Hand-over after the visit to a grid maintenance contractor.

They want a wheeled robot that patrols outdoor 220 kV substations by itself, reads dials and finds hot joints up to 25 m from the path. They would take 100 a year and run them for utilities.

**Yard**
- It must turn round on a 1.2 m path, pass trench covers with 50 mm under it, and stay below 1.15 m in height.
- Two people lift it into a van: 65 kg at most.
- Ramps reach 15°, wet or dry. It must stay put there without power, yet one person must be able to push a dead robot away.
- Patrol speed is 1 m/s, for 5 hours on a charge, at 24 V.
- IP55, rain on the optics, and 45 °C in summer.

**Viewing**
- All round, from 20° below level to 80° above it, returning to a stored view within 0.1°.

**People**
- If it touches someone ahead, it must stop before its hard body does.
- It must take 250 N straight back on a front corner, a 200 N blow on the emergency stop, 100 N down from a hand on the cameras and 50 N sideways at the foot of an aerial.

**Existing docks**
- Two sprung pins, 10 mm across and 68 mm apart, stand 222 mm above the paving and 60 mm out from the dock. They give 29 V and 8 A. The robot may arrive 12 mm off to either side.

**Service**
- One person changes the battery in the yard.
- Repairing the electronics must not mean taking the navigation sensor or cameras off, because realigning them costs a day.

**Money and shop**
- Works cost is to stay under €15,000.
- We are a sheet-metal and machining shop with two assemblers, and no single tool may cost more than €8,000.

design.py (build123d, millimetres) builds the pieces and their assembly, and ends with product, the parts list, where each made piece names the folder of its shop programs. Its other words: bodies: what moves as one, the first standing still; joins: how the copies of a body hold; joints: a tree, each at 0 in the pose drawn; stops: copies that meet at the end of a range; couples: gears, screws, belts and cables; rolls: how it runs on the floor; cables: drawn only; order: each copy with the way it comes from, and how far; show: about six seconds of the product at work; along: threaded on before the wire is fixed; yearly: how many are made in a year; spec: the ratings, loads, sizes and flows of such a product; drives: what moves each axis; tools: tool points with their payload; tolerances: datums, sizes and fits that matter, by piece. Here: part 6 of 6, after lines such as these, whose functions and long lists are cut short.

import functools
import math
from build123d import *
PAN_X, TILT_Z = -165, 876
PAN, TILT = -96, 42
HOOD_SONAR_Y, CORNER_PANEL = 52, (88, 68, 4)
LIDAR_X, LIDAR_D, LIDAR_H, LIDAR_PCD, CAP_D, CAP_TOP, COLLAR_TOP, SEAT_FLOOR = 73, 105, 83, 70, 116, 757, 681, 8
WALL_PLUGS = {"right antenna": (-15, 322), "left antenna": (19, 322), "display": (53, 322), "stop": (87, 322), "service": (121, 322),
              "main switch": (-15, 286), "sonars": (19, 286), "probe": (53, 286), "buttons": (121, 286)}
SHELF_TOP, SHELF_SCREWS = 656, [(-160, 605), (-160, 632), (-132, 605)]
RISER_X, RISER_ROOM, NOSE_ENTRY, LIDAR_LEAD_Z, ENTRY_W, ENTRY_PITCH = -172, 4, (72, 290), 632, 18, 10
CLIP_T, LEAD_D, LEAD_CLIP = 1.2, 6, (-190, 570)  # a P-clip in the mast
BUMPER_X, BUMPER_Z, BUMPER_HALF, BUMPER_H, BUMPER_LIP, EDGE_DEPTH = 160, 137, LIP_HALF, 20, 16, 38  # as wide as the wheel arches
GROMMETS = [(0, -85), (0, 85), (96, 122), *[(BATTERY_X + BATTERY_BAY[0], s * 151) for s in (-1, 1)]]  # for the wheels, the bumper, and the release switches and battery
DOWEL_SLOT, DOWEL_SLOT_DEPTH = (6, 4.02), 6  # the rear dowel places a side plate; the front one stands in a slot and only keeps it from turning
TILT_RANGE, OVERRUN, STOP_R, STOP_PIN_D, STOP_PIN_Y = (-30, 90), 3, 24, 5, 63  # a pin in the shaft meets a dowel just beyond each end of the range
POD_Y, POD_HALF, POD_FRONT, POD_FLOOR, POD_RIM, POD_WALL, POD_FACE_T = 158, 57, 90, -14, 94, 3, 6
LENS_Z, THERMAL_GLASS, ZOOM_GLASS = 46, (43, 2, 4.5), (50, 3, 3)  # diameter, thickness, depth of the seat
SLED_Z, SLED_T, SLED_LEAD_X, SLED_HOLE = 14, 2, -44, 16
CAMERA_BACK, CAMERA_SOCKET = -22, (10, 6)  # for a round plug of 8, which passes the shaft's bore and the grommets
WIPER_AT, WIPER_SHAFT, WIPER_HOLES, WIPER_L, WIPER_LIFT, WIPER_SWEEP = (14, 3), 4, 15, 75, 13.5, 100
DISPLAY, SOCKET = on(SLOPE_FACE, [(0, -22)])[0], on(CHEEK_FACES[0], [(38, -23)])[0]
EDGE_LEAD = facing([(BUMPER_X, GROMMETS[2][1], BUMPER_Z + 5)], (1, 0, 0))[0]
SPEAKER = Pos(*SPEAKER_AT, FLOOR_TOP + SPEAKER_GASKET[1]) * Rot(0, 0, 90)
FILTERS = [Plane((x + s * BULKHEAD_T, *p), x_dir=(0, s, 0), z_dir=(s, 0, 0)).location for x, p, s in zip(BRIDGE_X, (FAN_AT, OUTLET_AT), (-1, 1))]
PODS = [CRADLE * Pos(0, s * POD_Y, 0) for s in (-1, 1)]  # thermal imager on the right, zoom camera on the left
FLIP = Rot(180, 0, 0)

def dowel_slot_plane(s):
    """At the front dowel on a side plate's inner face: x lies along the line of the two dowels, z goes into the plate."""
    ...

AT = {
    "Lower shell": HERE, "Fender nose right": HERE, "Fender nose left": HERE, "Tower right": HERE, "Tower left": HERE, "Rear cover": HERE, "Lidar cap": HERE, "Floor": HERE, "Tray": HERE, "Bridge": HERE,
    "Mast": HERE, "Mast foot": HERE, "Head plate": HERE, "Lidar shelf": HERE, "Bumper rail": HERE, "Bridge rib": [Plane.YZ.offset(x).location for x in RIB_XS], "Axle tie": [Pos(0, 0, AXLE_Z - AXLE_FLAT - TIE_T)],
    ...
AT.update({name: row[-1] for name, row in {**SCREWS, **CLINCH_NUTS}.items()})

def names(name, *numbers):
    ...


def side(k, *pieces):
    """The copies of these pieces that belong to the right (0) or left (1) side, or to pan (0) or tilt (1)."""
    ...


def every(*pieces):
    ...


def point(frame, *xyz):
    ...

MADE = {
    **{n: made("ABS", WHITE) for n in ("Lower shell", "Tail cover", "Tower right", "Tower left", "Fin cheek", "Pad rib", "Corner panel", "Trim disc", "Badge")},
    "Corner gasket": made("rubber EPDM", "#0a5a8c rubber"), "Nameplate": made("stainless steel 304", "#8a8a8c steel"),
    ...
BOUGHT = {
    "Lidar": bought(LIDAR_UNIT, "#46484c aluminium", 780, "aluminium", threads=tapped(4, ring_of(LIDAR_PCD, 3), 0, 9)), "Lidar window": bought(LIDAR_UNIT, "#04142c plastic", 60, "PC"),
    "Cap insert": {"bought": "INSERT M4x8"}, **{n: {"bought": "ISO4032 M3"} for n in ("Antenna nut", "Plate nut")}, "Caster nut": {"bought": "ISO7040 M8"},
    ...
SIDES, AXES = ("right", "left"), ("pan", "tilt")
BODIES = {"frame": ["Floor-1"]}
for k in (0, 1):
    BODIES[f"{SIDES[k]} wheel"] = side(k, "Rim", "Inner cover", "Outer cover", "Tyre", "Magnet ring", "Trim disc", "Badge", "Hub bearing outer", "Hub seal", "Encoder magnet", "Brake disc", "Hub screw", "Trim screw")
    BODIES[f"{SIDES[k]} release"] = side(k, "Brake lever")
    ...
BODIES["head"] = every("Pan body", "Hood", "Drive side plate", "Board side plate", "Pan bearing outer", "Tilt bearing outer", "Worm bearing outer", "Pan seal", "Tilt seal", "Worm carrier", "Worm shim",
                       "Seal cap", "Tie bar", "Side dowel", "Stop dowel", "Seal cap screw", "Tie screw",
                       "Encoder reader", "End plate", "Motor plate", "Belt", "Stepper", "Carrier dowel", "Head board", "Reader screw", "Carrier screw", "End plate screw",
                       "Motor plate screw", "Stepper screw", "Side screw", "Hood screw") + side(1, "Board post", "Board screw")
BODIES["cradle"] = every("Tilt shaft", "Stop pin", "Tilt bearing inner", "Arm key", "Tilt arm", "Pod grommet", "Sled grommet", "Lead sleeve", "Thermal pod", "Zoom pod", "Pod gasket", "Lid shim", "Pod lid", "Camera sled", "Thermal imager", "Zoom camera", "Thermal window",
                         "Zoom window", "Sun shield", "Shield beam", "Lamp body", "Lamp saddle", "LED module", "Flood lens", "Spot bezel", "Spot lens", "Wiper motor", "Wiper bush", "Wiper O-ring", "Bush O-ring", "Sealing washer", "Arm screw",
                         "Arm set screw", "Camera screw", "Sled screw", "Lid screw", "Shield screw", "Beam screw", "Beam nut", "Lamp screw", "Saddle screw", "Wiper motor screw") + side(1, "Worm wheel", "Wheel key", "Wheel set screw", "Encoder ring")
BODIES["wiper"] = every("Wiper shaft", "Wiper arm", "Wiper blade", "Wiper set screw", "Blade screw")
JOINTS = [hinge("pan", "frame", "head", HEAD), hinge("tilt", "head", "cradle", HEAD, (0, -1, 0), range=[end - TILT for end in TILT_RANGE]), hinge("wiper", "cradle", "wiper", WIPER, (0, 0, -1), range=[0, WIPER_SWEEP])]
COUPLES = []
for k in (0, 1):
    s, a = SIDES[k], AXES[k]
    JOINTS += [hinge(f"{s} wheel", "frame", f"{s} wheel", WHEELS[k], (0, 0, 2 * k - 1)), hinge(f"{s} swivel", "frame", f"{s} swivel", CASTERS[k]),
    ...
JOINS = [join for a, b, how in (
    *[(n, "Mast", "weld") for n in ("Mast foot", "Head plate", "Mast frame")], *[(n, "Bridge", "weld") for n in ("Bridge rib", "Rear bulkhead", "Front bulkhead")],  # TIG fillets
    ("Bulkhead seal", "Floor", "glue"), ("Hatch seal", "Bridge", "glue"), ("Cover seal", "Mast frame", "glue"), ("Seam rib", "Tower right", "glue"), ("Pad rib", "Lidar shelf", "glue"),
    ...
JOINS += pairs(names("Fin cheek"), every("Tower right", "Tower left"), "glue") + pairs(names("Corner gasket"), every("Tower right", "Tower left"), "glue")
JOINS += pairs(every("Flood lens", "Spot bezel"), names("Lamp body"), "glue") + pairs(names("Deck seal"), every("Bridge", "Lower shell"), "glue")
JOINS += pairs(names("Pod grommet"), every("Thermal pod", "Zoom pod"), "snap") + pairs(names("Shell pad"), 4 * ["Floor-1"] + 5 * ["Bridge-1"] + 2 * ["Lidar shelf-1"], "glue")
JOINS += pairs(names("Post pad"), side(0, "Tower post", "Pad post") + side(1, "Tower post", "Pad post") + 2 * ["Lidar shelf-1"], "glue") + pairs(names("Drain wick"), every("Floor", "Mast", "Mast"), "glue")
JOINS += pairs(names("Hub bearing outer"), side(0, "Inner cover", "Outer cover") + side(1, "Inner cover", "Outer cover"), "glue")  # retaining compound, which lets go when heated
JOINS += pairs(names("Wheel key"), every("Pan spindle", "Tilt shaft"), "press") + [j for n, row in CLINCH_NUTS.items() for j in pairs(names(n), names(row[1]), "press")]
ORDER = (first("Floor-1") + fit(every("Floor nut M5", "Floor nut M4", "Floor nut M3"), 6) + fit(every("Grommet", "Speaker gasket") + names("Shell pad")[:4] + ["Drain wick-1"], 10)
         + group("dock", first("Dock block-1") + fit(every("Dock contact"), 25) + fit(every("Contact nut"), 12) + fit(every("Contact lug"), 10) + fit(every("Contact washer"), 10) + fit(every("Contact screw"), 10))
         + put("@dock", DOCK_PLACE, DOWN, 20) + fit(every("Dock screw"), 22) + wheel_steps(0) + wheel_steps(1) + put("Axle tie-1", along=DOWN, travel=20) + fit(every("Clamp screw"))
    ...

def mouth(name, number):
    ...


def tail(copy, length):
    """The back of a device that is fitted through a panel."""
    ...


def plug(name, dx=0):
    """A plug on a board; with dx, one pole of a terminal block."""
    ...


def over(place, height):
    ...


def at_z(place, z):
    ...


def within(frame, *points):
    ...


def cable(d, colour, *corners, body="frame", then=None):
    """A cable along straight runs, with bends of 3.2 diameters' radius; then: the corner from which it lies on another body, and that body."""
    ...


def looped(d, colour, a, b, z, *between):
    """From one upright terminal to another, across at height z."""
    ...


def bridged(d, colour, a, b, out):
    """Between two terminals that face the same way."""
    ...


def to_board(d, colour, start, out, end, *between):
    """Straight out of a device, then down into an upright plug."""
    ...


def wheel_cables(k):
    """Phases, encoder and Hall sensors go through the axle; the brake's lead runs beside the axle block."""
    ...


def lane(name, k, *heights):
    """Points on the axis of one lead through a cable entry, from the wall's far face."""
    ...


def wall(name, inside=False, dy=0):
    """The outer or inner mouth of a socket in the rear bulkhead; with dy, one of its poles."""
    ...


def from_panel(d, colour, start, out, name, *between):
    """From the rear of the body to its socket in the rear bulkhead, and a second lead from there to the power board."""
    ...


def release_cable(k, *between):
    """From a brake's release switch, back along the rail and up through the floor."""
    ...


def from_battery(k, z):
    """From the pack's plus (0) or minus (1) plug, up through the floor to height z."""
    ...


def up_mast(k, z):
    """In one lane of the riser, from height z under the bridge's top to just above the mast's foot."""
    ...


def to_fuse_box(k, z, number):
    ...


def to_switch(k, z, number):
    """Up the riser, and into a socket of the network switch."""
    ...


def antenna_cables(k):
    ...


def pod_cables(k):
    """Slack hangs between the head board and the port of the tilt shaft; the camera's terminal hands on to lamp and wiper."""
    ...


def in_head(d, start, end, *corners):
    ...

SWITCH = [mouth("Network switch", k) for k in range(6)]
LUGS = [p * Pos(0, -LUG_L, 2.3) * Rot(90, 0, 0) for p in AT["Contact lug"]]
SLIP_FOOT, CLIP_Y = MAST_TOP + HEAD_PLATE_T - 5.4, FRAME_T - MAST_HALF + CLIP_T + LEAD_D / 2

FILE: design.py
# Rails and what hangs on them. The isolator and all fuses that blow are in the fuse box behind the rear cover; those on the power board reset by themselves.
# The battery's plugs are pulled by hand, under the left skirt.
#   24 V 60 A: battery, isolator, fuse, contactor, wheel drive (10 mm2). The drive feeds each hub motor (15 A, 30 A peak; 3 x 1.5 mm2 PTFE through the axle),
#       reads its encoder and Hall sensors, and switches its brake (0.8 A). It takes its orders from the computer by CAN.
#   24 V 8 A: 10 A branch fuse, main switch, power board (1.5 mm2), and back by the drive's minus terminal. The board feeds the computer (1.5 A), the drive's logic and the fan (0.13 A each).
#   Stop channel 1, 24 V 0.3 A: both brakes' release switches, the stop button's first contact, a latching relay. It feeds the precharge and the contactor's coil.
#   Stop channel 2, 24 V 1.7 A: the button's second contact and a second latching relay. It feeds the brakes and the drive's safe-torque-off input.
#       Either channel alone stops the wheels, and the head's motor rail runs through both. With a hand release open, channel 1 drops and can't be latched.
#       The start button latches both through the contactor's mirror contact, so a welded contactor bars the start; the reset button is an input of the board's monitor.
#   Precharge: 47 ohm fill the drive's link in 0.5 s, with 0.55 A at most. The monitor closes the contactor only when the link is within 1 V of the pack: 33 A.
#   Safety edge: on the drive's forward-enable input, which stops and holds the wheels under power. Half a second later a third relay opens the contactor
#       and cuts the brakes' supply. The monitor may then pull that relay in again, and the drive can only back off. Nothing bridges the stop button.
#   Head, through the slip ring: motor rail 24 V 1.4 A and logic rail 24 V 1.2 A, each on a 2 A fuse and two ways of 2 A; four ways return.
#   12 V 2 A, from the power board: Ethernet switch, which feeds radio and lidar over their Ethernet leads.
#   5 V 1 A, from the power board, with RS-485: rear and nose sonars, probe, display. The computer's ports feed the hood sonars, the inertial unit and the speaker.
#   Charge, 29 V: dock contacts (8 A) or service socket (4 A), the board's ideal diodes, a 10 A fuse in the fuse box, the isolator, the battery.
#   Head board: on the motor rail, a driver for each stepper (1 A a phase) and the wiper's bridge; on the logic rail, 5 V and an input for each encoder,
#       and 12 V 2 A for cameras and lamps. Both cameras' Ethernet passes through it.
# The shell's harness is clipped into the shell on the bench, and its plugs hang into the rear bay; leads in the box have 100 of slack; all are drawn taut
# Each lead ends in a keyed plug, with a key of its own on the power board, or at the dock in a ring lug on the contact's stud; only the sockets and lugs are drawn
CABLES = [
    cable(6, "red", *from_battery(0, 250), (-212, 40, 250), *to_fuse_box(7, 250, 1)),
    cable(6, "red", mouth("Contactor", 0), at_z(mouth("Contactor", 0), 302), *to_fuse_box(9, 302, 3)),
    looped(6, "red", mouth("Contactor", 1), mouth("Wheel drive", 4), 272),
    cable(6, "black", *from_battery(1, 330), (-60, 150, 330), at_z(mouth("Wheel drive", 2), 330), mouth("Wheel drive", 2)),
    *[cable(3.5, "red", start, at_z(start, end.position.Z), over(end, 50 - 3 * s), end) for s in (-1, 1) for start, end in [(Pos(5 * s, 0) * tail("Main switch-1", 40), wall("main switch", dy=2 * s))]],
    cable(3.5, "red", wall("main switch", True, -2), over(wall("main switch", True, -2), 22), *to_fuse_box(6, WALL_PLUGS["main switch"][1], 0)),
    to_board(3.5, "red", wall("main switch", True, 2), 15, plug("supply", -2.5), (-212, 15, 266), (-204, 120, 266)),
    looped(3.5, "black", mouth("Wheel drive", 7), plug("supply", 2.5), 281),
    cable(3.5, "red", plug("charge", -2.5), at_z(plug("charge", -2.5), 312), (-130, 70, 312), (-155, 35, 312), *to_fuse_box(8, 312, 2)),
    *[to_board(3.5, colour, LUGS[k], 24, plug("dock", 2.5 - 5 * k), *lane("Nose entry", 1 - k, 20, -130)) for k, colour in enumerate(("red", "black"))],
    *from_panel(5, "black", tail("Service socket-1", 14), 22, "service", (-345, -140, 372), (-345, 121, 360)),
    looped(3, "black", mouth("Contactor", 2), plug("coil"), 260), looped(3, "yellow", mouth("Contactor", 3), plug("mirror"), 268),
    looped(4, "yellow", mouth("Wheel drive", 8), plug("drive"), 238, (14, -9), (-30, 42)), looped(3, "red", mouth("Wheel drive", 9), plug("precharge"), 233, (16, 9), (-30, 58)),
    to_board(3, "black", FILTERS[0] * Pos(-36, -30, -35) * FLIP, 11, plug("fan"), (-198, -40, 226), (-200, 80, 226)),
    release_cable(0, (-215, 35, 215)), release_cable(1),
    *from_panel(4, "yellow", tail("Stop button-1", 40), 44, "stop", (-330, 87, 344)),
    looped(3, "black", tail("Reset button-1", 32), tail("Start button-1", 32) * Pos(0, -4), 380),
    *from_panel(4, "black", tail("Start button-1", 32) * Pos(0, 4), 114, "buttons"),
    to_board(3.5, "yellow", EDGE_LEAD * FLIP, BUMPER_X - GROMMETS[2][0], plug("edge"), (*GROMMETS[2], 278), (30, GROMMETS[2][1], 278)),
    *from_panel(3.5, "grey", tail("Weather probe-1", 14), 30, "probe", (-320, 53, 250)),
    *from_panel(3.5, "grey", Pos(0, -8) * tail("Sonar-1", 24), 15, "sonars", (-390, 0, 270), (-320, 19, 270)),
    *from_panel(3.5, "grey", tail("Display-1", 0), 22, "display", (-315, 53, 370)),
    # the nose sonars hang on the rear one's bus, along the underside of the deck
    cable(3.5, "grey", Pos(0, 8) * tail("Sonar-2", 24), over(Pos(0, 8) * tail("Sonar-2", 24), 13), (132, 186, 340), (132, 186, 381), (-270, 186, 381), (-410, 186, 365),
          over(Pos(0, 8) * tail("Sonar-1", 24), 20), Pos(0, 8) * tail("Sonar-1", 24)),
    bridged(3.5, "grey", tail("Sonar-2", 24) * Pos(0, -8), tail("Sonar-3", 24) * Pos(0, -8), 12),
    *wheel_cables(0), *wheel_cables(1),
    looped(6, "black", plug("computer"), mouth("Computer", 0), 272),
    looped(4, "grey", mouth("Inertial unit", 0), mouth("Computer", 3), 256),
    looped(4, "violet", mouth("Wheel drive", 3), mouth("Computer", 4), 266),
    looped(3, "black", SPEAKER * Pos(0, 0, 30), mouth("Computer", 5), 256),
    # up the mast
    cable(4, "black", plug("switch"), at_z(plug("switch"), 352), (plug("switch").position.X, -15, 352), *to_switch(3, 352, 1)),
    cable(6, "black", plug("head"), at_z(plug("head"), 352), (plug("head").position.X, -25, 352), *up_mast(2, 352), (-196, -25, 450), (LEAD_CLIP[0], CLIP_Y, 540), (LEAD_CLIP[0], CLIP_Y, 600), (PAN_X - 7, 0, 690), (PAN_X - 7, 0, SLIP_FOOT)),
    *antenna_cables(0), *antenna_cables(1),
    bridged(5, "blue", mouth("Radio", 2), SWITCH[2], 20),
    cable(5, "blue", mouth("Computer", 2), over(mouth("Computer", 2), 30), *to_switch(0, 320, 0)),
    *[cable(5, "blue", SWITCH[k], over(SWITCH[k], 18), (PAN_X, y, SLIP_FOOT)) for k, y in ((4, 6), (3, -6))],
    cable(5, "blue", SWITCH[5], over(SWITCH[5], 20), *lane("Lidar entry", 1, -54, 40), (LIDAR_X, 0, LIDAR_LEAD_Z), (LIDAR_X, 0, SHELF_TOP + SEAT_FLOOR)),
    cable(3.5, "grey", tail("Sonar-4", 24), over(tail("Sonar-4", 24), 14), (30, -HOOD_SONAR_Y, 620), *lane("Lidar entry", 0, 40, -22), (-150, -52, LIDAR_LEAD_Z), (-176, -52, LIDAR_LEAD_Z), (-182, -35, 480),
          *up_mast(1, 300)[::-1], over(mouth("Computer", 1), 30), mouth("Computer", 1)),
    bridged(3.5, "grey", tail("Sonar-4", 24) * Pos(8, 0), tail("Sonar-5", 24) * Pos(8, 0), 14),
    # in the head
    in_head(5, (-1.5, 0, SLIP_FOOT + 36.4 - TILT_Z), "slip ring", (-1.5, 0, -34)), in_head(3, (2.5, 0, SLIP_FOOT + 36.4 - TILT_Z), "motor supply", (2.5, 0, -43)),
    in_head(3.5, (35, 12, -34), "pan motor"), in_head(3.5, (-35, 8.8, 0), "tilt motor", (-35, 24, 0), (-35, 24, -34)),
    in_head(3, (0, -35, -61), "pan reader", (0, -35, -46), (-10, -18, -44), (-10, 14, -44)), in_head(3, (-5, -38, -35), "tilt reader", (-5, -26, -35), (-10, -8, -38), (-10, 16, -38)),
    *pod_cables(0), *pod_cables(1),
    cable(2.5, "black", *within(PODS[1], (POD_FRONT - POD_FACE_T - 50, *WIPER_AT), (-10, *WIPER_AT), (SLED_LEAD_X + 3, 3, WIPER_AT[1]), (SLED_LEAD_X + 3, 3, 32), (CAMERA_BACK, 3, 32)), body="cradle"),
    # the dust cap's tether
    cable(2, "black", *within(SOCKET, (0, 9, 1.5)), (-349, -174, 424), (-331, -171, 421), over(AT["Socket cap"][0], 18)),
]

product = {
    "name": "Wheeled substation inspection robot",
    "yearly": 100,
    "pieces": {**{n: {"folder": n.lower().replace(" ", "_"), **row} for n, row in MADE.items()}, **BOUGHT},
    "bodies": BODIES,
    "joins": JOINS,
    "joints": JOINTS,
    "stops": [{"joint": "tilt", "at": end + s * OVERRUN - TILT, "between": ["Stop pin-1", dowel]} for end, s, dowel in zip(TILT_RANGE, (-1, 1), names("Stop dowel"))],
    "couples": COUPLES,
    # pan and tilt: the stepper's 0.13 N m at full speed (0.2 when slow) x 2 x 50 x 0.4 of the worm is 5 N m (8); the worm's 3.6 degrees of lead hold without power
    "drives": [*[{"joint": f"{SIDES[k]} wheel", "by": side(k, "Stator", "Magnet ring"), "rated": 10, "peak": 25, "speed": 550, "brake": True} for k in (0, 1)],
               *[{"joint": AXES[k], "by": side(k, "Stepper", "Stepper rotor"), "rated": 5, "peak": 8, "speed": (60, 40)[k]} for k in (0, 1)],
               {"joint": "wiper", "by": every("Wiper motor", "Wiper shaft"), "rated": 0.2, "peak": 0.4, "speed": 180}],
    "tools": [{"on": "Zoom pod-1", "at": point(PODS[1], POD_FRONT, 0, LENS_Z), "payload_kg": 0}],  # its load is its own cameras
    "rolls": {"along": [1, 0, 0], "wheels": [[f"{SIDES[k]} {joint}", side(k, tyre)[0]] for joint, tyre in (("wheel", "Tyre"), ("caster", "Caster tread")) for k in (0, 1)]},
    "tolerances": {name: {"features": [{"at": point(dowel_slot_plane(s).location, 0, flank * DOWEL_SLOT[1] / 2, DOWEL_SLOT_DEPTH / 2), "place": 0.01} for flank in (-1, 1)]}
                   for name, s in (("Drive side plate", -1), ("Board side plate", 1))},
    "cables": CABLES,
    "order": ORDER,
    "show": [{"move": {"roll": 500, "pan": -PAN, "tilt": -TILT}, "seconds": 2}, {"move": {"pan": 150, "tilt": -60}, "seconds": 1.2}, {"move": {"pan": 0, "tilt": 25}, "seconds": 1.8},
             {"light": True, "seconds": 0.4}, {"move": {"wiper": WIPER_SWEEP}, "seconds": 0.5}, {"move": {"wiper": 0, "tilt": 0}, "seconds": 0.6}],
    "spec": {"grams": 58000, "volts": 24, "run_hours": 5, "ip": 55,
             "loads": [{"on": "Bumper rail-1", "newtons": 250, "way": [-1, 0, 0], "at": [BUMPER_X, BUMPER_HALF - 10, BUMPER_Z]}, {"on": "Stop button-1", "newtons": 200, "way": [0, 0, -1]},
                       {"on": "Zoom pod-1", "newtons": 100, "way": [0, 0, -1]}, {"on": "Antenna base-1", "newtons": 50, "way": [0, 1, 0]}]},
}
